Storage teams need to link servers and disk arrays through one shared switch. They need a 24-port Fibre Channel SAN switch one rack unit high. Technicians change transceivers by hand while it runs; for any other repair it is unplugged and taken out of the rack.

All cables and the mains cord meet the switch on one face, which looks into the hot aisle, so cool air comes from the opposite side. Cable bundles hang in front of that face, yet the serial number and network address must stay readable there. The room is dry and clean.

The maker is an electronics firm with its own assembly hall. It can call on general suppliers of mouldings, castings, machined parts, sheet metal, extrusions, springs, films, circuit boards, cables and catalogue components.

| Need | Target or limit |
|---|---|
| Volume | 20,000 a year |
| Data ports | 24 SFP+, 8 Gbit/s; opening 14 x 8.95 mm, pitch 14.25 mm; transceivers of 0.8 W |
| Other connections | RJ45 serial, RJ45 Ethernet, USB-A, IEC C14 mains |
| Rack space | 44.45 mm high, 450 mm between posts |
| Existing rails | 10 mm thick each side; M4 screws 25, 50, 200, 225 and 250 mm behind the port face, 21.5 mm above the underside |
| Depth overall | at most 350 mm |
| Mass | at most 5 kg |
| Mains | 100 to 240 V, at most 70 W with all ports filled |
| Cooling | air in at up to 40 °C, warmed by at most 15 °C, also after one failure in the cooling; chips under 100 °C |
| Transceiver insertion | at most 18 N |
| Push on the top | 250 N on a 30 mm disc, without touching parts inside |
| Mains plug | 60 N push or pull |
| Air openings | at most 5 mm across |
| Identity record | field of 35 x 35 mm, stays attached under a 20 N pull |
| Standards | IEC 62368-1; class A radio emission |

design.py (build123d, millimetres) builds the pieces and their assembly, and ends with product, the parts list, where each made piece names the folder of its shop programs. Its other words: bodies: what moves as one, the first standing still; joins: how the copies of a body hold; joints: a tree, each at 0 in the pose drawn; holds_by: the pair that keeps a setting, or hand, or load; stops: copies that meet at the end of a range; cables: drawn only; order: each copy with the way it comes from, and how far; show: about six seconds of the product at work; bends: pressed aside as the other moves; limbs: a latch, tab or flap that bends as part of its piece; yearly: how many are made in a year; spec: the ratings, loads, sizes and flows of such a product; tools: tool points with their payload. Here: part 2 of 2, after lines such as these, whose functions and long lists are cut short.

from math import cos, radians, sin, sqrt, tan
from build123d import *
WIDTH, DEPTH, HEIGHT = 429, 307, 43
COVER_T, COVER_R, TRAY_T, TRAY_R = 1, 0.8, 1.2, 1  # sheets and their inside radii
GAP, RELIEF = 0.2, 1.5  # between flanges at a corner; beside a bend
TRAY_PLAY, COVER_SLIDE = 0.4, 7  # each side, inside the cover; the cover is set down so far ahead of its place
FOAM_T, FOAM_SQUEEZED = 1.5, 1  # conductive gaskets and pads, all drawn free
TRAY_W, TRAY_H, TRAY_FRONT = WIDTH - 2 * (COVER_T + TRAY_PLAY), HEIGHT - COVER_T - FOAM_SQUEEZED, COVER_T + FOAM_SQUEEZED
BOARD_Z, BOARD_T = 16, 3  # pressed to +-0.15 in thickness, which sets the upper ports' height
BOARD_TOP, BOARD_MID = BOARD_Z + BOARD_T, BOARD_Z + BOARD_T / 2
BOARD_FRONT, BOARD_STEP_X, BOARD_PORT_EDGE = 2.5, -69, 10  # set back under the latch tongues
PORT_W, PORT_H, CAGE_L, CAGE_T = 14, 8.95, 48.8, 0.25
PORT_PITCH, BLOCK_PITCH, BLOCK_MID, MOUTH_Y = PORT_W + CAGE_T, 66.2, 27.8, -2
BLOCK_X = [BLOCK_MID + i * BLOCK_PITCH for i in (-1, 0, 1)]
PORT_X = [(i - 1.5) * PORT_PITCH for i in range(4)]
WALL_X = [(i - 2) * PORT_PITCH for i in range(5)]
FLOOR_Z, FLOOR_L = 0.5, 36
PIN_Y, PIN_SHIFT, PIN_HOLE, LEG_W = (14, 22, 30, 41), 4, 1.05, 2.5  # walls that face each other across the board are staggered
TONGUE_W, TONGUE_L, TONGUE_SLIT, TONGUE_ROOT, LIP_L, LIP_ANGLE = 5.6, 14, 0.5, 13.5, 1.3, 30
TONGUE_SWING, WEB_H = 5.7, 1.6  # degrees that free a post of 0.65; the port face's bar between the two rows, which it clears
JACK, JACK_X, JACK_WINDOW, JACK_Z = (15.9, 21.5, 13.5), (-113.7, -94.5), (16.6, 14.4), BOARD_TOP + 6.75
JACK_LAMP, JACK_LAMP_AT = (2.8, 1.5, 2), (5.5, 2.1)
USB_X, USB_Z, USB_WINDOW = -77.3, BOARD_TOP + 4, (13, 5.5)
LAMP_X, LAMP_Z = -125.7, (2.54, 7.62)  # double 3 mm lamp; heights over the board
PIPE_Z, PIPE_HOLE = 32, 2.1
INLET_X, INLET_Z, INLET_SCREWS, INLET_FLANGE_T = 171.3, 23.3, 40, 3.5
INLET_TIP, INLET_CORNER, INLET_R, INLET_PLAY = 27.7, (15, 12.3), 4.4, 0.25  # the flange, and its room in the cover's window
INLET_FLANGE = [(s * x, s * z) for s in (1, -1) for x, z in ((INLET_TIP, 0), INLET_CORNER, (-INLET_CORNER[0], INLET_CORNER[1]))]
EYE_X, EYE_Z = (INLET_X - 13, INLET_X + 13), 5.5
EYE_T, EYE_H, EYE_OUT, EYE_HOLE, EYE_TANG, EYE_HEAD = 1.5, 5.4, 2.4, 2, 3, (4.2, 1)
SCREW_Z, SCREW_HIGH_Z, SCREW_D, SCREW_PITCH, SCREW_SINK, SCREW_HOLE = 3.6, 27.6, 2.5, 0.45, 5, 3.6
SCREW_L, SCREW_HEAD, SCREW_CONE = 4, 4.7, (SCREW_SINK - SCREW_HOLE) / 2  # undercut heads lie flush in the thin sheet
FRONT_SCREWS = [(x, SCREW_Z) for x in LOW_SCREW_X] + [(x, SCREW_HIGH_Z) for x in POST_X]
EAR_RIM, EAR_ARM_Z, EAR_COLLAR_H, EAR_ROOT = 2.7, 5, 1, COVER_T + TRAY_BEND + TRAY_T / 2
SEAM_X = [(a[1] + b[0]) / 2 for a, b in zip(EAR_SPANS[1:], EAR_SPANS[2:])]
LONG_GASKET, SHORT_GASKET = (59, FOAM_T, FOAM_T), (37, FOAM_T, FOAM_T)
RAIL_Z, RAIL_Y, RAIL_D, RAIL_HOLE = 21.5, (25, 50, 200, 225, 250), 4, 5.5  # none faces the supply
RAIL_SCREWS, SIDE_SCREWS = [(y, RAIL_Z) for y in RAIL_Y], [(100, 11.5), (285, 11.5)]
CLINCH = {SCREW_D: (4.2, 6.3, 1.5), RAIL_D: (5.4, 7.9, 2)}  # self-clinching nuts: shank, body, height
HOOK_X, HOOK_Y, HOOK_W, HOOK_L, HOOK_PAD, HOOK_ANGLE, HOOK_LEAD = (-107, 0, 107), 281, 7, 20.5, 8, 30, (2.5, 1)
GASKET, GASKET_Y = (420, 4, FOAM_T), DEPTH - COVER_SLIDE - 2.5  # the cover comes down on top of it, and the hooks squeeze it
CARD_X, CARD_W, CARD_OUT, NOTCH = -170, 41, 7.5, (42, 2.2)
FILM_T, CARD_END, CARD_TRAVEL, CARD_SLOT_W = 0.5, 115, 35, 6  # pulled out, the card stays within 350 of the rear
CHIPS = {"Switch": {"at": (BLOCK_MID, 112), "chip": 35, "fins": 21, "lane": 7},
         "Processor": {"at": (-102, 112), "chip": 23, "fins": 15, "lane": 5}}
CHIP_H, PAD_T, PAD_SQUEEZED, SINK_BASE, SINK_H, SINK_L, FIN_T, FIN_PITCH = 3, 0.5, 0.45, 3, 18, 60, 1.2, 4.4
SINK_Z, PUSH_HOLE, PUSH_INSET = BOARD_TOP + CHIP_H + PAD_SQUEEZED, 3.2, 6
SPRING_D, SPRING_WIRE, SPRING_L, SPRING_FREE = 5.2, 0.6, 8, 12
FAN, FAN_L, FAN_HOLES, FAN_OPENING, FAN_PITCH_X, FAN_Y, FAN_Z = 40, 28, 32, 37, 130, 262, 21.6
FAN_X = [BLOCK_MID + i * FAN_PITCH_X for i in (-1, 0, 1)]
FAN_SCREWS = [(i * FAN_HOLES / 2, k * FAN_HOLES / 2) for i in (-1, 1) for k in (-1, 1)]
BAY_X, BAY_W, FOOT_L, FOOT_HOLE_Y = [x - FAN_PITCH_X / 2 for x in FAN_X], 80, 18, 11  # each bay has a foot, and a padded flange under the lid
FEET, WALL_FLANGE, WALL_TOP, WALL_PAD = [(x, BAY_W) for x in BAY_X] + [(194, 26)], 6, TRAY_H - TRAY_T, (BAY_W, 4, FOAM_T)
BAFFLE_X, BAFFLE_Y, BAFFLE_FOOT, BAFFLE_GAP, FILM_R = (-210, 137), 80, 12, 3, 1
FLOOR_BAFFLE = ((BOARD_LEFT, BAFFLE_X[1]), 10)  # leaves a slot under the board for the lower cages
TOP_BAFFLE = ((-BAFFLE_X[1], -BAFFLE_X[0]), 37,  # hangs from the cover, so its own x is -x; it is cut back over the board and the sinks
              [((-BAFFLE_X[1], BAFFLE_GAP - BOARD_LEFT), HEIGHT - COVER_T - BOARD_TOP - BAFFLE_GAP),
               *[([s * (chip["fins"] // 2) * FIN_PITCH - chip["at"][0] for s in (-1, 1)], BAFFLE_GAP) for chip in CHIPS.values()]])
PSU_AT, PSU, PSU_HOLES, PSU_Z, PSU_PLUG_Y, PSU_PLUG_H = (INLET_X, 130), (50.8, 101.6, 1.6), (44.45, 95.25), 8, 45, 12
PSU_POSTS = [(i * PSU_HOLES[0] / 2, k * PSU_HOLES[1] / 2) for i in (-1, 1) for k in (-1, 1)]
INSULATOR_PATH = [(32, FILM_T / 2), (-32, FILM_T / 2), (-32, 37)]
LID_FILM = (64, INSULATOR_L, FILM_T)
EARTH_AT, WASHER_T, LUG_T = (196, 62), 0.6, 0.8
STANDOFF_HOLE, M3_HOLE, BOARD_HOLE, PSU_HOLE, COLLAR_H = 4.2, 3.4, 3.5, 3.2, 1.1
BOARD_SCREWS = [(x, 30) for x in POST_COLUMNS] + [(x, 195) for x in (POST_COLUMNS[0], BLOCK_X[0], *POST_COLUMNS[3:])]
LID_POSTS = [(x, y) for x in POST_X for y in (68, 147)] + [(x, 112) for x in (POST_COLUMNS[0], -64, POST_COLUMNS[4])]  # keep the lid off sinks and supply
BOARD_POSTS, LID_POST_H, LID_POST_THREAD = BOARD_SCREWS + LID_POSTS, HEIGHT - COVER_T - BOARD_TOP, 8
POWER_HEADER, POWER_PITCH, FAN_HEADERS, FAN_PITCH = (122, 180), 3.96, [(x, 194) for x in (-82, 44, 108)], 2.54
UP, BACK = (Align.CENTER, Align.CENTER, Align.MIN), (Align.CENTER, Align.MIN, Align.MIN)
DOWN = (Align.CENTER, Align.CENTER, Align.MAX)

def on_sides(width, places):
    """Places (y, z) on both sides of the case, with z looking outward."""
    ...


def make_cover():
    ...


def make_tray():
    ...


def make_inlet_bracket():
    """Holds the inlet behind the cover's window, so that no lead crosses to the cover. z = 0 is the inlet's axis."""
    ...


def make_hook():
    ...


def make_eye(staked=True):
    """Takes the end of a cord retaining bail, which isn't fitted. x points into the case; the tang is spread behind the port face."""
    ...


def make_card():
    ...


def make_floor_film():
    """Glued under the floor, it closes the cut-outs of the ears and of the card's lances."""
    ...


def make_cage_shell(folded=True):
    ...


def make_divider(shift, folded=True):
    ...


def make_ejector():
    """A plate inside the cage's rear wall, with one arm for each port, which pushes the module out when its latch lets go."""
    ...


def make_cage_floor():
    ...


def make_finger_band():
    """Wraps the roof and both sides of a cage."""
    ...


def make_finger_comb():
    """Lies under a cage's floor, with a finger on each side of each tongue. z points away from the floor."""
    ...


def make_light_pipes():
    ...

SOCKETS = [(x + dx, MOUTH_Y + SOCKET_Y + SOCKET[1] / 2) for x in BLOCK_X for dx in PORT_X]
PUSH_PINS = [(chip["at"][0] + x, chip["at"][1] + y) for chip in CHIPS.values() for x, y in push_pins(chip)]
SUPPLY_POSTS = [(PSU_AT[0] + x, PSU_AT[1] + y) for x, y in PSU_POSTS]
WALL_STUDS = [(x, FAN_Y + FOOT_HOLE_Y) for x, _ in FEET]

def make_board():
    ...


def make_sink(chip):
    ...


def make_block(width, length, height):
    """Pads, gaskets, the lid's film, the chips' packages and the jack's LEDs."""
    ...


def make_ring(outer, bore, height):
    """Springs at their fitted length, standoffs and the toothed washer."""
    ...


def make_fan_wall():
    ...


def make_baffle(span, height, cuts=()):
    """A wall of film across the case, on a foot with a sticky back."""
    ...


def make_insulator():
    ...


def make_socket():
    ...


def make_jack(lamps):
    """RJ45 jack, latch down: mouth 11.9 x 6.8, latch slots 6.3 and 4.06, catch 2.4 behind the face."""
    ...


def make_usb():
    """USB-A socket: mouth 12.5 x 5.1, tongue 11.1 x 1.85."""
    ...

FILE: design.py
def make_status_lamp():
    with BuildPart() as lamp:
        with Locations((0, BOARD_FRONT, 0)):
            Box(4.6, 8, 10, align=BACK)
        with Locations(Plane.XZ), Locations([(0, z) for z in LAMP_Z]):
            Cylinder(2.9 / 2, BOARD_FRONT + 0.3, align=DOWN)
        fillet(lamp.edges().group_by(Axis.Y)[0], 1)
    return lamp.part


def inlet_flange(inset):
    with BuildSketch() as flange:
        Polygon(*INLET_FLANGE, align=None)
        fillet(flange.vertices(), INLET_R)
        if inset:
            offset(amount=-inset)
    return flange.sketch

INLET_RIM, INLET_BODY, INLET_CAN, INLET_DEEP = 0.6, (27.2, 19.2, 20), (28.2, 20.2, 34), 17
INLET_PINS = [(7, 2, 12), (-7, 2, 12), (0, -2, 15)]  # live (on the right when earth is down), neutral, earth: x, y, length


def make_inlet():
    """IEC 60320 C14: recess 24.25 x 16.3. z points out of the port face."""
    with BuildPart() as inlet:
        with BuildSketch(Plane.XY.offset(INLET_RIM)):
            add(inlet_flange(INLET_RIM))
        extrude(amount=INLET_FLANGE_T - INLET_RIM)
        with Locations((0, 0, INLET_RIM)):
            Box(*INLET_BODY, align=DOWN)
        with BuildSketch(Plane.XY.offset(INLET_FLANGE_T)) as recess:
            Rectangle(24.25, 16.3)
            chamfer(recess.vertices().group_by(Axis.Y)[0], 4.5)
            fillet(recess.vertices().group_by(Axis.Y)[-1], 2)
        extrude(amount=-INLET_DEEP, mode=Mode.SUBTRACT)
        with Locations((0, 0, INLET_FLANGE_T)), GridLocations(INLET_SCREWS, 0, 2, 1):
            CounterSinkHole(M3_HOLE / 2, 6.3 / 2, INLET_FLANGE_T, 90)
    return inlet.part


def make_inlet_can():
    """The filter's shield, with a rim round the flange and three 6.3 tabs behind; live and neutral are insulated from it."""
    with BuildPart() as can:
        with BuildSketch():
            add(inlet_flange(0))
        extrude(amount=INLET_FLANGE_T - INLET_RIM)
        Box(*INLET_CAN, align=DOWN)
        with BuildSketch(Plane.XY.offset(INLET_RIM)):
            add(inlet_flange(INLET_RIM))
        extrude(amount=INLET_FLANGE_T, mode=Mode.SUBTRACT)
        with Locations((0, 0, INLET_RIM)):
            Box(*INLET_BODY, align=DOWN, mode=Mode.SUBTRACT)
        with GridLocations(INLET_SCREWS, 0, 2, 1):
            Hole(M3_HOLE / 2, INLET_FLANGE_T)
        with Locations([(x, y, -INLET_CAN[2]) for x, y, _ in INLET_PINS]):
            Box(0.8, 6.3, 8, align=DOWN)
    return can.part


def make_inlet_pin(length):
    with BuildPart() as pin:
        Box(2, 4, length, align=UP)
        chamfer(pin.edges().group_by(Axis.Z)[-1], 0.6)
    return pin.part


def make_supply():
    with BuildPart() as supply:
        Box(*PSU, align=UP)
        with Locations(PSU_POSTS):
            Hole(PSU_HOLE / 2)
        with Locations((0, 0, PSU[2])):
            for x, y, size in ((0, 10, (28, 26, 24)), (-22, 0, (3, 56, 26)), (22, 14, (3, 40, 26)), (-8, -28, (16, 12, 18)),
                               (0, -PSU_PLUG_Y, (12, 8, PSU_PLUG_H)), (0, PSU_PLUG_Y, (16, 8, PSU_PLUG_H))):
                with Locations((x, y)):  # transformer, two sinks, choke, mains plug, 12 V plug
                    Box(*size, align=UP)
            for x, y, d, h in ((11, -19, 18, 25), (-11, 32, 10, 20), (0, 32, 10, 20), (11, 32, 10, 20)):
                with Locations((x, y)):  # capacitors
                    Cylinder(d / 2, h, align=UP)
    return supply.part


FAN_BORE, FAN_HUB, FAN_MOTOR_L = 38, 20, 6


def make_fan():
    """z is the way of the air; the motor hangs on struts at the outlet."""
    with BuildPart() as fan:
        with BuildSketch():
            RectangleRounded(FAN, FAN, 3)
            Circle(FAN_BORE / 2, mode=Mode.SUBTRACT)
            with Locations(FAN_SCREWS):
                Circle(M3_HOLE / 2, mode=Mode.SUBTRACT)
        extrude(amount=FAN_L)
        with Locations((0, 0, FAN_L)):
            Cylinder(FAN_HUB / 2, FAN_MOTOR_L, align=DOWN)
            Box(FAN - 1, 1.5, FAN_MOTOR_L - 2, align=DOWN)
            Box(1.5, FAN - 1, FAN_MOTOR_L - 2, align=DOWN)
            Cylinder(3 / 2, FAN_L - 6, align=DOWN)
    return fan.part


def make_rotor():
    length = FAN_L - FAN_MOTOR_L - 2.2
    with BuildPart() as rotor:
        with Locations((0, 0, 2)):
            Cylinder(FAN_HUB / 2, length, align=UP)
        with PolarLocations(0, 5), Locations(Location((FAN_HUB / 2 - 3, 0, 2 + length / 2), (35, 0, 0))):
            Box(FAN_BORE / 2, 1, length, align=(Align.MIN, Align.CENTER, Align.CENTER))
        Cylinder(FAN_BORE / 2 - 0.6, FAN_L, align=UP, mode=Mode.INTERSECT)
        with Locations((0, 0, 5.8)):
            Cylinder(3.1 / 2, FAN_L, align=UP, mode=Mode.SUBTRACT)
    return rotor.part

def make_push_pin():
    """z = 0 under the head; the barb catches under the board."""
    grip = SPRING_L + SINK_BASE + SINK_Z - BOARD_Z
    with BuildPart() as pin:
        with BuildSketch(Plane.XZ):
            Polygon((0, 1.5), (0, -grip - 3), (0.9, -grip - 3), (2, -grip), (1.5, -grip), (1.5, 0), (3, 0), (3, 1.5), align=None)
        revolve(axis=Axis.Z)
        with Locations((0, 0, -grip)):
            Box(0.9, 5, 10, mode=Mode.SUBTRACT)
    return pin.part


def make_screw(d, length, head, sunk=0, undercut=0):
    """Cross-recessed screw: a pan head stands on z = 0; a countersunk head lies under it, `sunk` deep, and may end in a flat `undercut` wide."""
    top = 0 if sunk else 0.8 * d
    with BuildPart() as screw:
        Cylinder(d / 2, length, align=DOWN)
        if sunk:
            Cone(d / 2 + undercut, d / 2 + undercut + sunk, sunk, align=DOWN)
            Cylinder(head / 2, length, align=DOWN, mode=Mode.INTERSECT)
        else:
            Cylinder(head / 2, top, align=UP)
            fillet(screw.edges().group_by(Axis.Z)[-1], top / 2)
        with BuildSketch(Plane.XZ, Plane.YZ):
            Polygon((-0.55 * d, top), (-0.1 * d, top - 0.5 * d), (0.1 * d, top - 0.5 * d), (0.55 * d, top), align=None)
        extrude(amount=0.12 * d, both=True, mode=Mode.SUBTRACT)
    return screw.part


def make_nut(d, flats, height):
    with BuildPart() as nut:
        with BuildSketch():
            RegularPolygon(flats / 2, 6, major_radius=False)
            Circle(d / 2, mode=Mode.SUBTRACT)
        extrude(amount=height)
    return nut.part


def make_lock_nut():
    """ISO 10511 M3."""
    with BuildPart() as nut:
        add(make_nut(3, 5.5, 2.4))
        with Locations((0, 0, 2.4)):
            Cone(5.2 / 2, 4.4 / 2, 1.6, align=UP)
        Hole(3 / 2)
    return nut.part


def make_lid_post():
    with BuildPart() as post:
        add(make_nut(3, 5, LID_POST_H))
        Cylinder(3 / 2, LID_POST_H - LID_POST_THREAD, align=UP)
        Cylinder(3 / 2, LID_POST_THREAD, align=DOWN)
    return post.part


def make_clinch_nut(d):
    shank, body, height = CLINCH[d]
    with BuildPart() as nut:
        Cylinder(body / 2, height, align=UP)
        Cylinder(shank / 2, 0.9, align=DOWN)
        Hole(d / 2)
    return nut.part


def make_stud(d, length):
    with BuildPart() as stud:
        Cylinder(d / 2, length, align=UP)
        chamfer(stud.edges().group_by(Axis.Z)[-1], 0.12 * d)
    return stud.part


def make_lug():
    with BuildPart() as lug:
        with BuildSketch():
            Circle(4)
            Rectangle(14, 4, align=(Align.MAX, Align.CENTER))
            Circle(4.3 / 2, mode=Mode.SUBTRACT)
        extrude(amount=LUG_T)
        with Locations((-11, 0, 0)):  # crimp barrel
            Box(6, 4, 3, align=UP)
    return lug.part


if __name__ == "__main__":
    shell, floor, socket, pipes = make_cage_shell(), make_cage_floor(), make_socket(), make_light_pipes()
    upper, lower, ejector, hook, lid_post = make_divider(0), make_divider(PIN_SHIFT), make_ejector(), make_hook(), make_lid_post()
    long_gasket, short_gasket, wall_pad = make_block(*LONG_GASKET), make_block(*SHORT_GASKET), make_block(*WALL_PAD)
    band, comb, eye, fan, rotor = make_finger_band(), make_finger_comb(), make_eye(), make_fan(), make_rotor()
    case_screw, inlet_screw = make_screw(SCREW_D, SCREW_L, SCREW_HEAD, SCREW_CONE, (SCREW_HOLE - SCREW_D) / 2), make_screw(3, 8, 5.5, 1.65)
    side_nut, rail_nut = make_clinch_nut(SCREW_D), make_clinch_nut(RAIL_D)
    board_screw, fan_screw, pin, stud, nut = make_screw(3, 8, 5.6), make_screw(3, 35, 5.6), make_push_pin(), make_stud(3, 8), make_lock_nut()
    tall_standoff, low_standoff = make_ring(STANDOFF_HOLE, 3, BOARD_Z), make_ring(STANDOFF_HOLE, 3, PSU_Z)
    spring, live_pin = make_ring(SPRING_D, SPRING_D - 2 * SPRING_WIRE, SPRING_L), make_inlet_pin(INLET_PINS[0][2])
    switch, processor = CHIPS["Switch"], CHIPS["Processor"]
    faces = [Location((0, 0, BOARD_TOP)), Location((0, 0, BOARD_Z), (0, 180, 0))]
    cages = [Pos(x, MOUTH_Y, 0) * face for face in faces for x in BLOCK_X]
    outward, over, seats = Rot(90, 0, 0), Rot(180, 0, 0), TRAY_W + 2 * (TRAY_PLAY - TRAY_T)
    corners = [(s * x, y) for x, y in (((TRAY_W - TRAY_T) / 2, COVER_T + FOAM_T / 2), (TRAY_W / 2 - TRAY_T - FOAM_T / 2, DEPTH - TRAY_T - FOAM_T / 2)) for s in (1, -1)]
    short_seams = [Pos(SEAM_X[0], COVER_T + FOAM_T / 2, 0), *[Location((x - FOAM_T / 2, y, HEIGHT / 2 - 0.5), (0, 90, 0)) for x, y in corners]]
    inlet = Pos(INLET_X, COVER_T, INLET_Z) * outward
    fans = [Pos(x, FAN_Y, FAN_Z) * outward for x in FAN_X]
    assembly = Compound(children=[
        Pos(0, 0, 0) * make_tray(),  # Tray-1
        Pos(0, 0, 0) * make_cover(),  # Cover-1
        Pos(INLET_X, COVER_T, INLET_Z) * make_inlet_bracket(),  # Inlet bracket-1
        *[place * over * side_nut for place in on_sides(seats, SIDE_SCREWS)],  # Side nut
        *[place * over * rail_nut for place in on_sides(seats, RAIL_SCREWS)],  # Rail nut
        *[Pos(x, HOOK_Y, HEIGHT - COVER_T) * hook for x in HOOK_X],  # Cover hook
        Pos(0, GASKET_Y, TRAY_H) * make_block(*GASKET),  # Seam gasket-1
        *[Pos(x, COVER_T + FOAM_T / 2, 0) * long_gasket for x in SEAM_X[1:]],  # Long gasket
        *[place * short_gasket for place in short_seams],  # Short gasket
        *[Plane.YZ.offset(x - EYE_T / 2).location * Pos(0, EYE_Z) * eye for x in EYE_X],  # Retainer eye
        Pos(CARD_X, 0, TRAY_T) * make_card(),  # Pull-out card-1
        Pos(0, COVER_T + GAP, -FILM_T) * make_floor_film(),  # Floor film-1
        Pos(0, 0, BOARD_Z) * make_board(),  # Main board-1
        *[cage * shell for cage in cages],  # Cage shell
        *[cage * Pos(0, 0, FLOOR_Z - CAGE_T) * floor for cage in cages],  # Cage latch floor
        *[cage * Plane.YZ.offset(x - CAGE_T / 2).location * upper for cage in cages[:3] for x in WALL_X[1:-1]],  # Upper cage divider
        *[cage * Plane.YZ.offset(x - CAGE_T / 2).location * lower for cage in cages[3:] for x in WALL_X[1:-1]],  # Lower cage divider
        *[cage * ejector for cage in cages],  # Ejector spring
        *[cage * band for cage in cages],  # Finger spring band
        *[cage * Location((0, 0, FLOOR_Z - CAGE_T), (0, 180, 0)) * comb for cage in cages],  # Finger spring comb
        *[Pos(x, y, 0) * face * socket for face in faces for x, y in SOCKETS],  # SFP connector
        *[Pos(x, 0, PIPE_Z) * pipes for x in BLOCK_X],  # Light pipes
        Pos(JACK_X[0], 0, BOARD_TOP) * make_jack(False),  # Serial jack-1
        Pos(JACK_X[1], 0, BOARD_TOP) * make_jack(True),  # Ethernet jack-1
        Pos(JACK_X[1] - JACK_LAMP_AT[0], JACK_LAMP[1] / 2, BOARD_TOP + JACK_LAMP_AT[1] - JACK_LAMP[2] / 2) * make_block(*JACK_LAMP),  # Speed LED-1
        Pos(JACK_X[1] + JACK_LAMP_AT[0], JACK_LAMP[1] / 2, BOARD_TOP + JACK_LAMP_AT[1] - JACK_LAMP[2] / 2) * make_block(*JACK_LAMP),  # Link LED-1
        Pos(USB_X, COVER_T + GAP, BOARD_TOP) * make_usb(),  # USB socket-1
        Pos(LAMP_X, 0, BOARD_TOP) * make_status_lamp(),  # Status LED-1
        Pos(*switch["at"], BOARD_TOP) * make_block(switch["chip"], switch["chip"], CHIP_H),  # Switch chip-1
        Pos(*switch["at"], BOARD_TOP + CHIP_H) * make_block(switch["chip"], switch["chip"], PAD_T),  # Switch thermal pad-1
        Pos(*switch["at"], SINK_Z) * make_sink(switch),  # Switch heat sink-1
        Pos(*processor["at"], BOARD_TOP) * make_block(processor["chip"], processor["chip"], CHIP_H),  # Processor chip-1
        Pos(*processor["at"], BOARD_TOP + CHIP_H) * make_block(processor["chip"], processor["chip"], PAD_T),  # Processor thermal pad-1
        Pos(*processor["at"], SINK_Z) * make_sink(processor),  # Processor heat sink-1
        *[Pos(x, y, SINK_Z + SINK_BASE) * spring for x, y in PUSH_PINS],  # Sink spring
        *[Pos(x, y, SINK_Z + SINK_BASE + SPRING_L) * pin for x, y in PUSH_PINS],  # Push pin
        *[Pos(x, y, 0) * tall_standoff for x, y in BOARD_POSTS],  # Board standoff
        *[Pos(x, y, BOARD_TOP) * board_screw for x, y in BOARD_SCREWS],  # Board screw
        *[Pos(x, y, BOARD_TOP) * lid_post for x, y in LID_POSTS],  # Lid post
        Pos(*PSU_AT, TRAY_T) * make_insulator(),  # Supply insulator-1
        Pos(*PSU_AT, HEIGHT - COVER_T - FILM_T) * make_block(*LID_FILM),  # Lid insulator-1
        Pos(*PSU_AT, PSU_Z) * make_supply(),  # Power supply-1
        *[Pos(x, y, 0) * low_standoff for x, y in SUPPLY_POSTS],  # Supply standoff
        *[Pos(x, y, PSU_Z + PSU[2]) * board_screw for x, y in SUPPLY_POSTS],  # Supply screw
        Pos(0, FAN_Y, TRAY_T) * make_fan_wall(),  # Fan wall-1
        *[place * fan for place in fans],  # Fan
        *[place * rotor for place in fans],  # Fan rotor
        *[place * Pos(x, y, FAN_L) * fan_screw for place in fans for x, y in FAN_SCREWS],  # Fan screw
        *[Pos(x, FAN_Y + WALL_FLANGE - WALL_PAD[1] / 2, TRAY_H) * wall_pad for x in BAY_X],  # Fan wall pad
        *[Pos(x, y, 0) * stud for x, y in WALL_STUDS],  # Wall stud
        *[Pos(x, y, TRAY_T + COVER_T) * nut for x, y in WALL_STUDS],  # Wall nut
        Pos(0, BAFFLE_Y, TRAY_T) * make_baffle(*FLOOR_BAFFLE),  # Floor air baffle-1
        Location((0, BAFFLE_Y, HEIGHT - COVER_T), (0, 180, 0)) * make_baffle(*TOP_BAFFLE),  # Top air baffle-1
        Pos(*EARTH_AT, 0) * make_stud(4, 8),  # Earth stud-1
        Pos(*EARTH_AT, TRAY_T) * make_ring(8, 4.3, WASHER_T),  # Toothed washer-1
        Pos(*EARTH_AT, TRAY_T + WASHER_T) * make_lug(),  # Earth lug-1
        Pos(*EARTH_AT, TRAY_T + WASHER_T + LUG_T) * make_nut(4, 7, 3.2),  # Earth nut-1
        inlet * make_inlet(),  # Mains inlet-1
        inlet * make_inlet_can(),  # Inlet filter can-1
        *[inlet * Pos(x, y, INLET_FLANGE_T - INLET_DEEP) * live_pin for x, y, _ in INLET_PINS[:2]],  # Inlet pin
        inlet * Pos(*INLET_PINS[2][:2], INLET_FLANGE_T - INLET_DEEP) * make_inlet_pin(INLET_PINS[2][2]),  # Inlet earth pin-1
        *[inlet * Pos(s * INLET_SCREWS / 2, 0, INLET_FLANGE_T) * inlet_screw for s in (1, -1)],  # Inlet screw
        *[Pos(x, 0, z) * outward * case_screw for x, z in FRONT_SCREWS],  # Front screw
        *[place * case_screw for place in on_sides(WIDTH, SIDE_SCREWS)],  # Side screw
    ])


def copies(name, count, first=1):
    return [f"{name}-{i}" for i in range(first, first + count)]


def made(folder, material, finish, **more):
    return {"folder": folder, "material": material, "finish": finish, **more}


def bought(name, material, finish, grams, **more):
    return {"bought": name, "material": material, "finish": finish, "grams": grams, **more}


def put(names, way=(0, 0, 1), travel=60):
    return {"put": names, "from": way, "travel": travel}


def lead(d, colour, *places):
    """places: a point and its direction in turn."""
    return {"d": d, "finish": f"{colour} plastic", "through": [["case", at, way] for at, way in zip(places[::2], places[1::2])]}


def dividers_of(n):
    return copies("Upper cage divider" if n <= 3 else "Lower cage divider", 3, 3 * ((n - 1) % 3) + 1)


def tongue(n, i):
    x, reach, side = PORT_X[i], (TONGUE_W + TONGUE_SLIT) / 2, 1 if n <= 3 else -1
    root = [BLOCK_X[(n - 1) % 3] + side * x, MOUTH_Y + TONGUE_ROOT, BOARD_MID + side * (BOARD_T / 2 + FLOOR_Z - CAGE_T / 2)]
    return {"name": f"latch {4 * n + i - 3}", "of": f"Cage latch floor-{n}", "box": [[x - reach, -1, -1], [x + reach, TONGUE_ROOT, 1]],
            "at": root, "axis": [side, 0, 0], "range": [0, TONGUE_SWING]}


def cage_steps(n):
    under = (0, 0, -1 if n <= 3 else 1)
    return [{"group": f"floor {n}", "steps": [{"put": [f"Cage latch floor-{n}"]}, put([f"Finger spring comb-{n}"], FORWARD)]},
            {"group": f"cage {n}", "steps": [
                {"put": [f"Cage shell-{n}"]}, put([f"Finger spring band-{n}"], FORWARD), put([f"Ejector spring-{n}"], under),
                put(dividers_of(n), under), put([f"@floor {n}"], under)]}]


def cage_joins(n):
    """The finger springs are hooked over the mouth and laser spot welded at their spines. The walls' lugs pass through roof and floor
    and are folded over, which locks the cage; its needle-eye pins are pressed into the board."""
    shell, floor, dividers = f"Cage shell-{n}", f"Cage latch floor-{n}", dividers_of(n)
    return ([[f"Finger spring band-{n}", shell, "weld"], [f"Finger spring comb-{n}", floor, "weld"]]
            + [[part, shell, "stake"] for part in dividers] + [[part, floor, "stake"] for part in [shell, *dividers]]
            + [[part, "Main board-1", "press"] for part in [shell, *dividers]])


GALVANISED, FORWARD, REARWARD, BELOW = "galvanised steel DX51D", (0, -1, 0), (0, 1, 0), (0, 0, -1)
INLET = "IEC 60320 C14 filtered inlet 250 V 10 A"
ETHERNET = "RJ45 jack, shielded, with magnetics and two LEDs"
FAN_NAME = "fan 40 x 28 12 V 2.4 W 14 CFM 130 Pa"
CASE_SCREW = bought("countersunk screw M2.5x4, undercut head 4.7 with earthing nibs, cross recess", "steel", "blackened steel", 0.2,
                    threads=[{"male": True, "d": SCREW_D, "pitch": SCREW_PITCH, "from": [0, 0, -SCREW_CONE], "to": [0, 0, -SCREW_L]}])
FACE_GASKETS, CORNER_GASKETS, PINS = copies("Long gasket", 4) + copies("Short gasket", 3), copies("Short gasket", 2, 4), len(PUSH_PINS)
SIDE_NUTS = [copies("Side nut", 2, 1 + 2 * i) + copies("Rail nut", 5, 1 + 5 * i) for i in (0, 1)]
SOLDERED = ["Serial jack-1", "Ethernet jack-1", "USB socket-1", "Status LED-1", "Switch chip-1", "Processor chip-1"]
CLINCHED = copies("Board standoff", len(BOARD_POSTS)) + copies("Supply standoff", 4) + copies("Wall stud", 4) + ["Earth stud-1"]
INLET_TABS = [(INLET_X + x, COVER_T + INLET_CAN[2] + 8, INLET_Z + y) for x, y, _ in INLET_PINS]
PSU_PLUG_Z = PSU_Z + PSU[2] + PSU_PLUG_H

product = {
    "name": "24-port Fibre Channel switch, 1U",
    "yearly": 20000,
    "pieces": {
        "Tray": made("tray", GALVANISED, "zinc steel", threads=[
            {"male": False, "d": SCREW_D, "pitch": SCREW_PITCH, "from": [x, COVER_T, z], "to": [x, COVER_T + TRAY_T + EAR_COLLAR_H, z]}
            for x, z in FRONT_SCREWS]),
        "Cover": made("cover", GALVANISED, "#aeaaa6 paint"),
        "Inlet bracket": made("inlet_bracket", GALVANISED, "zinc steel"),
        "Cover hook": made("hook", GALVANISED, "zinc steel"),
        "Seam gasket": made("gasket", "foam", "grey foam"),  # all gaskets are wrapped in conductive fabric
        "Long gasket": made("long_gasket", "foam", "grey foam"),
        "Short gasket": made("short_gasket", "foam", "grey foam"),
        "Fan wall pad": made("wall_pad", "foam", "grey foam"),
        "Retainer eye": made("eye", "steel DC01", "nickel", set=True),
        "Pull-out card": made("card", "PC V0", "#9a9592 plastic", flexible=True),
        "Main board": made("board", "FR4", "green"),
        "Cage shell": made("cage_shell", "nickel silver", "nickel", set=True),
        "Cage latch floor": made("cage_floor", "nickel silver", "nickel"),
        "Upper cage divider": made("upper_divider", "nickel silver", "nickel", set=True),
        "Lower cage divider": made("lower_divider", "nickel silver", "nickel", set=True),
        "Ejector spring": made("ejector", "stainless spring steel 301", "stainless steel", flexible=True),
        "Finger spring band": made("finger_band", "nickel silver", "nickel", flexible=True),  # both in spring temper, bare for the welds
        "Finger spring comb": made("finger_comb", "nickel silver", "nickel", flexible=True),
        "Light pipes": made("light_pipes", "PC", "clear"),
        "Switch heat sink": made("switch_sink", "aluminium 6063-T6", "black anodised aluminium"),
        "Processor heat sink": made("processor_sink", "aluminium 6063-T6", "black anodised aluminium"),
        "Switch thermal pad": made("switch_pad", "silicone", "grey rubber"),  # both pads are soft, filled grades of 3 W/mK
        "Processor thermal pad": made("processor_pad", "silicone", "grey rubber"),
        "Sink spring": made("spring", "stainless steel 304", "stainless steel"),
        "Fan wall": made("fan_wall", GALVANISED, "zinc steel"),
        "Floor air baffle": made("floor_baffle", "PC V0", "black plastic"),
        "Top air baffle": made("top_baffle", "PC V0", "black plastic"),
        "Supply insulator": made("insulator", "PC V0", "black plastic"),
        "Lid insulator": made("lid_film", "PC V0", "black plastic"),

        "Floor film": made("floor_film", "PC V0", "black plastic"),
        "SFP connector": bought("SFP+ connector, 20 contacts at 0.8", "LCP", "black plastic", 0.8),
        "Serial jack": bought("RJ45 jack, shielded", "brass", "nickel", 5, inside="black plastic"),
        "Ethernet jack": bought(ETHERNET, "brass", "nickel", 6, inside="black plastic"),

        "Speed LED": bought(ETHERNET, "epoxy", "#8a7a2c plastic", 0.01),
        "Link LED": bought(ETHERNET, "epoxy", "#5f7058 plastic", 0.01),
        "USB socket": bought("USB-A socket, horizontal", "brass", "nickel", 2, inside="black plastic"),
        "Status LED": bought("double LED 3 mm in a right-angle holder", "PA6 V0", "#5a5e58 plastic", 0.6),
        "Switch chip": bought("Fibre Channel switch ASIC, BGA 35 x 35, 14 W", "copper", "nickel", 12),
        "Processor chip": bought("control processor, system in package with 512 MB of DDR3, BGA 23 x 23, 3 W", "epoxy", "black plastic", 3),
        "Push pin": bought("heat sink push pin 3 mm", "PA6", "black plastic", 0.2, flexible=True),
        "Power supply": bought("open-frame power supply 2 x 4 inch, 100-240 V to 12 V 100 W, with fuse", "FR4", "#2f5a3a plastic", 200),
        "Fan": bought(FAN_NAME, "PBT-GF30 V0", "black plastic", 35),
        "Fan rotor": bought(FAN_NAME, "PBT-GF30 V0", "black plastic", 12),
        "Mains inlet": bought(INLET, "PA6 V0", "black plastic", 10),
        "Inlet filter can": bought(INLET, "steel", "nickel", 30),
        "Inlet pin": bought(INLET, "brass", "nickel", 1),
        "Inlet earth pin": bought(INLET, "brass", "nickel", 1),
        "Earth lug": bought("crimp ring terminal M4", "copper", "tin", 1),
        "Toothed washer": bought("toothed washer DIN 6798 M4", "spring steel", "zinc steel", 0.2),
        "Front screw": CASE_SCREW,
        "Side screw": CASE_SCREW,
        "Inlet screw": bought("countersunk screw ISO 7046 M3x8, cross recess", "steel", "blackened steel", 0.5,
                              threads=[{"male": True, "d": 3, "pitch": 0.5, "from": [0, 0, -1.65], "to": [0, 0, -8]}]),
        "Board screw": {"bought": "ISO7045 M3x8"},  # screws without a lock nut carry a locking patch
        "Supply screw": {"bought": "ISO7045 M3x8"},
        "Fan screw": {"bought": "ISO7045 M3x35"},
        "Lid post": bought(f"hex spacer M3 x {LID_POST_H}, male-female", "steel", "zinc steel", 3.7,
                           threads=[{"male": True, "d": 3, "pitch": 0.5, "from": [0, 0, 0], "to": [0, 0, -LID_POST_THREAD]}]),
        "Board standoff": {"bought": "STANDOFF M3x16"},
        "Supply standoff": {"bought": "STANDOFF M3x8"},
        "Wall stud": {"bought": "STUD M3x8"},
        "Wall nut": {"bought": "ISO10511 M3"},
        "Side nut": {"bought": "CLINCH M2.5"},
        "Rail nut": {"bought": "CLINCH M4"},
        "Earth stud": {"bought": "STUD M4x8"},
        "Earth nut": {"bought": "ISO4032 M4"},
    },
    "bodies": {"case": ["Tray-1"], "card": ["Pull-out card-1"], **{f"rotor {n}": [f"Fan rotor-{n}"] for n in (1, 2, 3)}},
    "joins": [
        *[[name, "Tray-1", "press"] for name in CLINCHED + SIDE_NUTS[0] + SIDE_NUTS[1]],  # self-clinching: the sheet flows into a groove
        ["Inlet bracket-1", "Tray-1", "weld"],  # two spot welds in each foot
        *[[name, "Tray-1", "glue"] for name in ("Seam gasket-1", "Floor air baffle-1", "Supply insulator-1", "Floor film-1", *CORNER_GASKETS)],
        *[[name, "Cover-1", "glue"] for name in ("Top air baffle-1", "Lid insulator-1", *FACE_GASKETS)],
        *[[name, "Fan wall-1", "glue"] for name in copies("Fan wall pad", 3)],
        *[[name, "Cover-1", "weld"] for name in copies("Cover hook", 3)],  # spot welds
        *[[name, "Cover-1", "stake"] for name in copies("Retainer eye", 2)],
        *[join for n in range(1, 7) for join in cage_joins(n)],
        *[[name, "Main board-1", "solder"] for name in SOLDERED + copies("SFP connector", 24)],
        *[[name, "Main board-1", "snap"] for name in copies("Light pipes", 3) + copies("Push pin", PINS)],
        *[[f"{chip} thermal pad-1", f"{chip} heat sink-1", "glue"] for chip in CHIPS],  # they cling by their own tack
    ],
    "joints": [
        {"name": "card", "type": "slide", "on": "case", "moves": "card", "at": [CARD_X, 0, TRAY_T], "axis": FORWARD, "range": [0, CARD_TRAVEL],
         "holds_by": ["Pull-out card-1", "Tray-1"]},
        *[{"name": f"fan {n}", "type": "hinge", "on": "case", "moves": f"rotor {n}", "at": [x, FAN_Y, FAN_Z], "axis": FORWARD}
          for n, x in enumerate(FAN_X, 1)],
    ],
    "limbs": [tongue(n, i) for n in range(1, 7) for i in range(4)],
    "stops": [{"joint": "card", "at": at, "between": ["Pull-out card-1", "Tray-1"]} for at in (0, CARD_TRAVEL)],
    "bends": [["Pull-out card-1", "Tray-1"]],
    "cables": [
        *[lead(2.4, colour, tab, REARWARD, (PSU_AT[0] + dx, PSU_AT[1] - PSU_PLUG_Y, PSU_PLUG_Z), BELOW)
          for colour, tab, dx in zip(("brown", "blue"), INLET_TABS, (POWER_PITCH, -POWER_PITCH))],
        lead(2.4, "#9bb52c", INLET_TABS[2], REARWARD, (EARTH_AT[0] - 14, EARTH_AT[1], TRAY_T + WASHER_T + 1.5), (1, 0, 0)),
        *[lead(2.4, colour, (PSU_AT[0] + (1 - 2 * i) * POWER_PITCH, PSU_AT[1] + PSU_PLUG_Y, PSU_PLUG_Z), (0, 0, 1),
               (PSU_AT[0] + INSULATOR_PATH[-1][0], POWER_HEADER[1] + i * POWER_PITCH, HEIGHT - 8), (-1, 0, 0),
               (POWER_HEADER[0], POWER_HEADER[1] + i * POWER_PITCH, BOARD_TOP + 10), BELOW) for i, colour in enumerate(("yellow", "black"))],
        *[lead(1.3, colour, (x + (FAN / 2 - 1) * (1 if hx > x else -1), FAN_Y - FAN_L, FAN_Z + 2 * i + 4), FORWARD, (hx + i * FAN_PITCH, hy, BOARD_TOP + 8), BELOW)
          for x, (hx, hy) in zip(FAN_X, FAN_HEADERS) for i, colour in enumerate(("black", "red", "yellow", "blue"))],
    ],
    "order": [
        {"put": ["Tray-1"]},
        put(CLINCHED, BELOW),
        put(SIDE_NUTS[0], (-1, 0, 0)),
        put(SIDE_NUTS[1], (1, 0, 0)),
        put(["Inlet bracket-1"]),
        put(["Floor film-1"], BELOW),
        put(["Pull-out card-1"], FORWARD, 130),
        put(["Supply insulator-1", "Floor air baffle-1", "Seam gasket-1"]),
        {"put": CORNER_GASKETS, "path": [[0, -15, 0], [0, 0, 60]]},
        *[group for n in range(1, 7) for group in cage_steps(n)],
        *[{"group": f"{chip} sink", "steps": [{"put": [f"{chip} heat sink-1"]}, put([f"{chip} thermal pad-1"], BELOW)]} for chip in CHIPS],
        {"group": "board", "steps": [
            {"put": ["Main board-1"]},
            put(copies("SFP connector", 12, 13), BELOW),
            put(copies("SFP connector", 12) + SOLDERED + ["Speed LED-1", "Link LED-1"]),
            *[put([f"@cage {n}"], (0, 0, 1 if n <= 3 else -1)) for n in range(1, 7)],
            put(copies("Light pipes", 3)),
            *[put([f"@{chip} sink"]) for chip in CHIPS],
            put(copies("Sink spring", PINS)),
            put(copies("Push pin", PINS))]},
        {"group": "fans", "steps": [
            {"put": ["Fan wall-1"]}, put(copies("Fan", 3) + copies("Fan rotor", 3), FORWARD), put(copies("Fan screw", 12), FORWARD),
            put(copies("Fan wall pad", 3))]},
        put(["@fans"]),
        put(copies("Wall nut", 4)),
        put(["Power supply-1"]),
        put(copies("Supply screw", 4)),
        {"put": ["@board"], "path": [[0, 6, 0], [0, 0, 60]]},
        put(copies("Board screw", len(BOARD_SCREWS))),
        put(copies("Lid post", len(LID_POSTS))),
        put(["Mains inlet-1", "Inlet filter can-1", "Inlet earth pin-1", *copies("Inlet pin", 2)], FORWARD),
        put(copies("Inlet screw", 2), FORWARD),
        put(["Toothed washer-1"]),
        put(["Earth lug-1"]),
        put(["Earth nut-1"]),  # all leads are plugged in now, with the tray open
        {"group": "cover", "steps": [
            {"put": ["Cover-1"]},
            put(copies("Cover hook", 3), BELOW),
            put(copies("Retainer eye", 2), FORWARD),
            put(FACE_GASKETS, BELOW),
            put(["Top air baffle-1", "Lid insulator-1"], BELOW)]},
        {"put": ["@cover"], "path": [[0, -COVER_SLIDE, 0], [0, 0, 60]]},  # it lies on the lid posts, and the cage mouths enter first
        put(copies("Front screw", 9), FORWARD),
        put(copies("Side screw", 2), (1, 0, 0)),
        put(copies("Side screw", 2, 3), (-1, 0, 0)),
    ],
    "show": [
        {"light": True, "seconds": 1},
        {"move": {f"fan {n}": 1440 for n in (1, 2, 3)}, "seconds": 2, "steady": True},
        {"move": {"card": CARD_TRAVEL}, "seconds": 1.5},
        {"move": {"card": 0}, "seconds": 1.5},
    ],
    "spec": {
        "size": [WIDTH, None, HEIGHT + FILM_T], "grams": 4200, "volts": 230, "watts": 57,
        "mates": [["Cage shell-2", "SFP cage"], ["Ethernet jack-1", "RJ45 jack"], ["Mains inlet-1", "C14"], ["Fan wall-1", "fan 40 seat"]],
        "swap": {"pull": FORWARD, "grip": "Cover-1", "tools": True},  # the screws that are undone belong to the rail kit
        "air": {"in": REARWARD, "watts": 57, "rise": 12, "inlet": 40},
    },
}
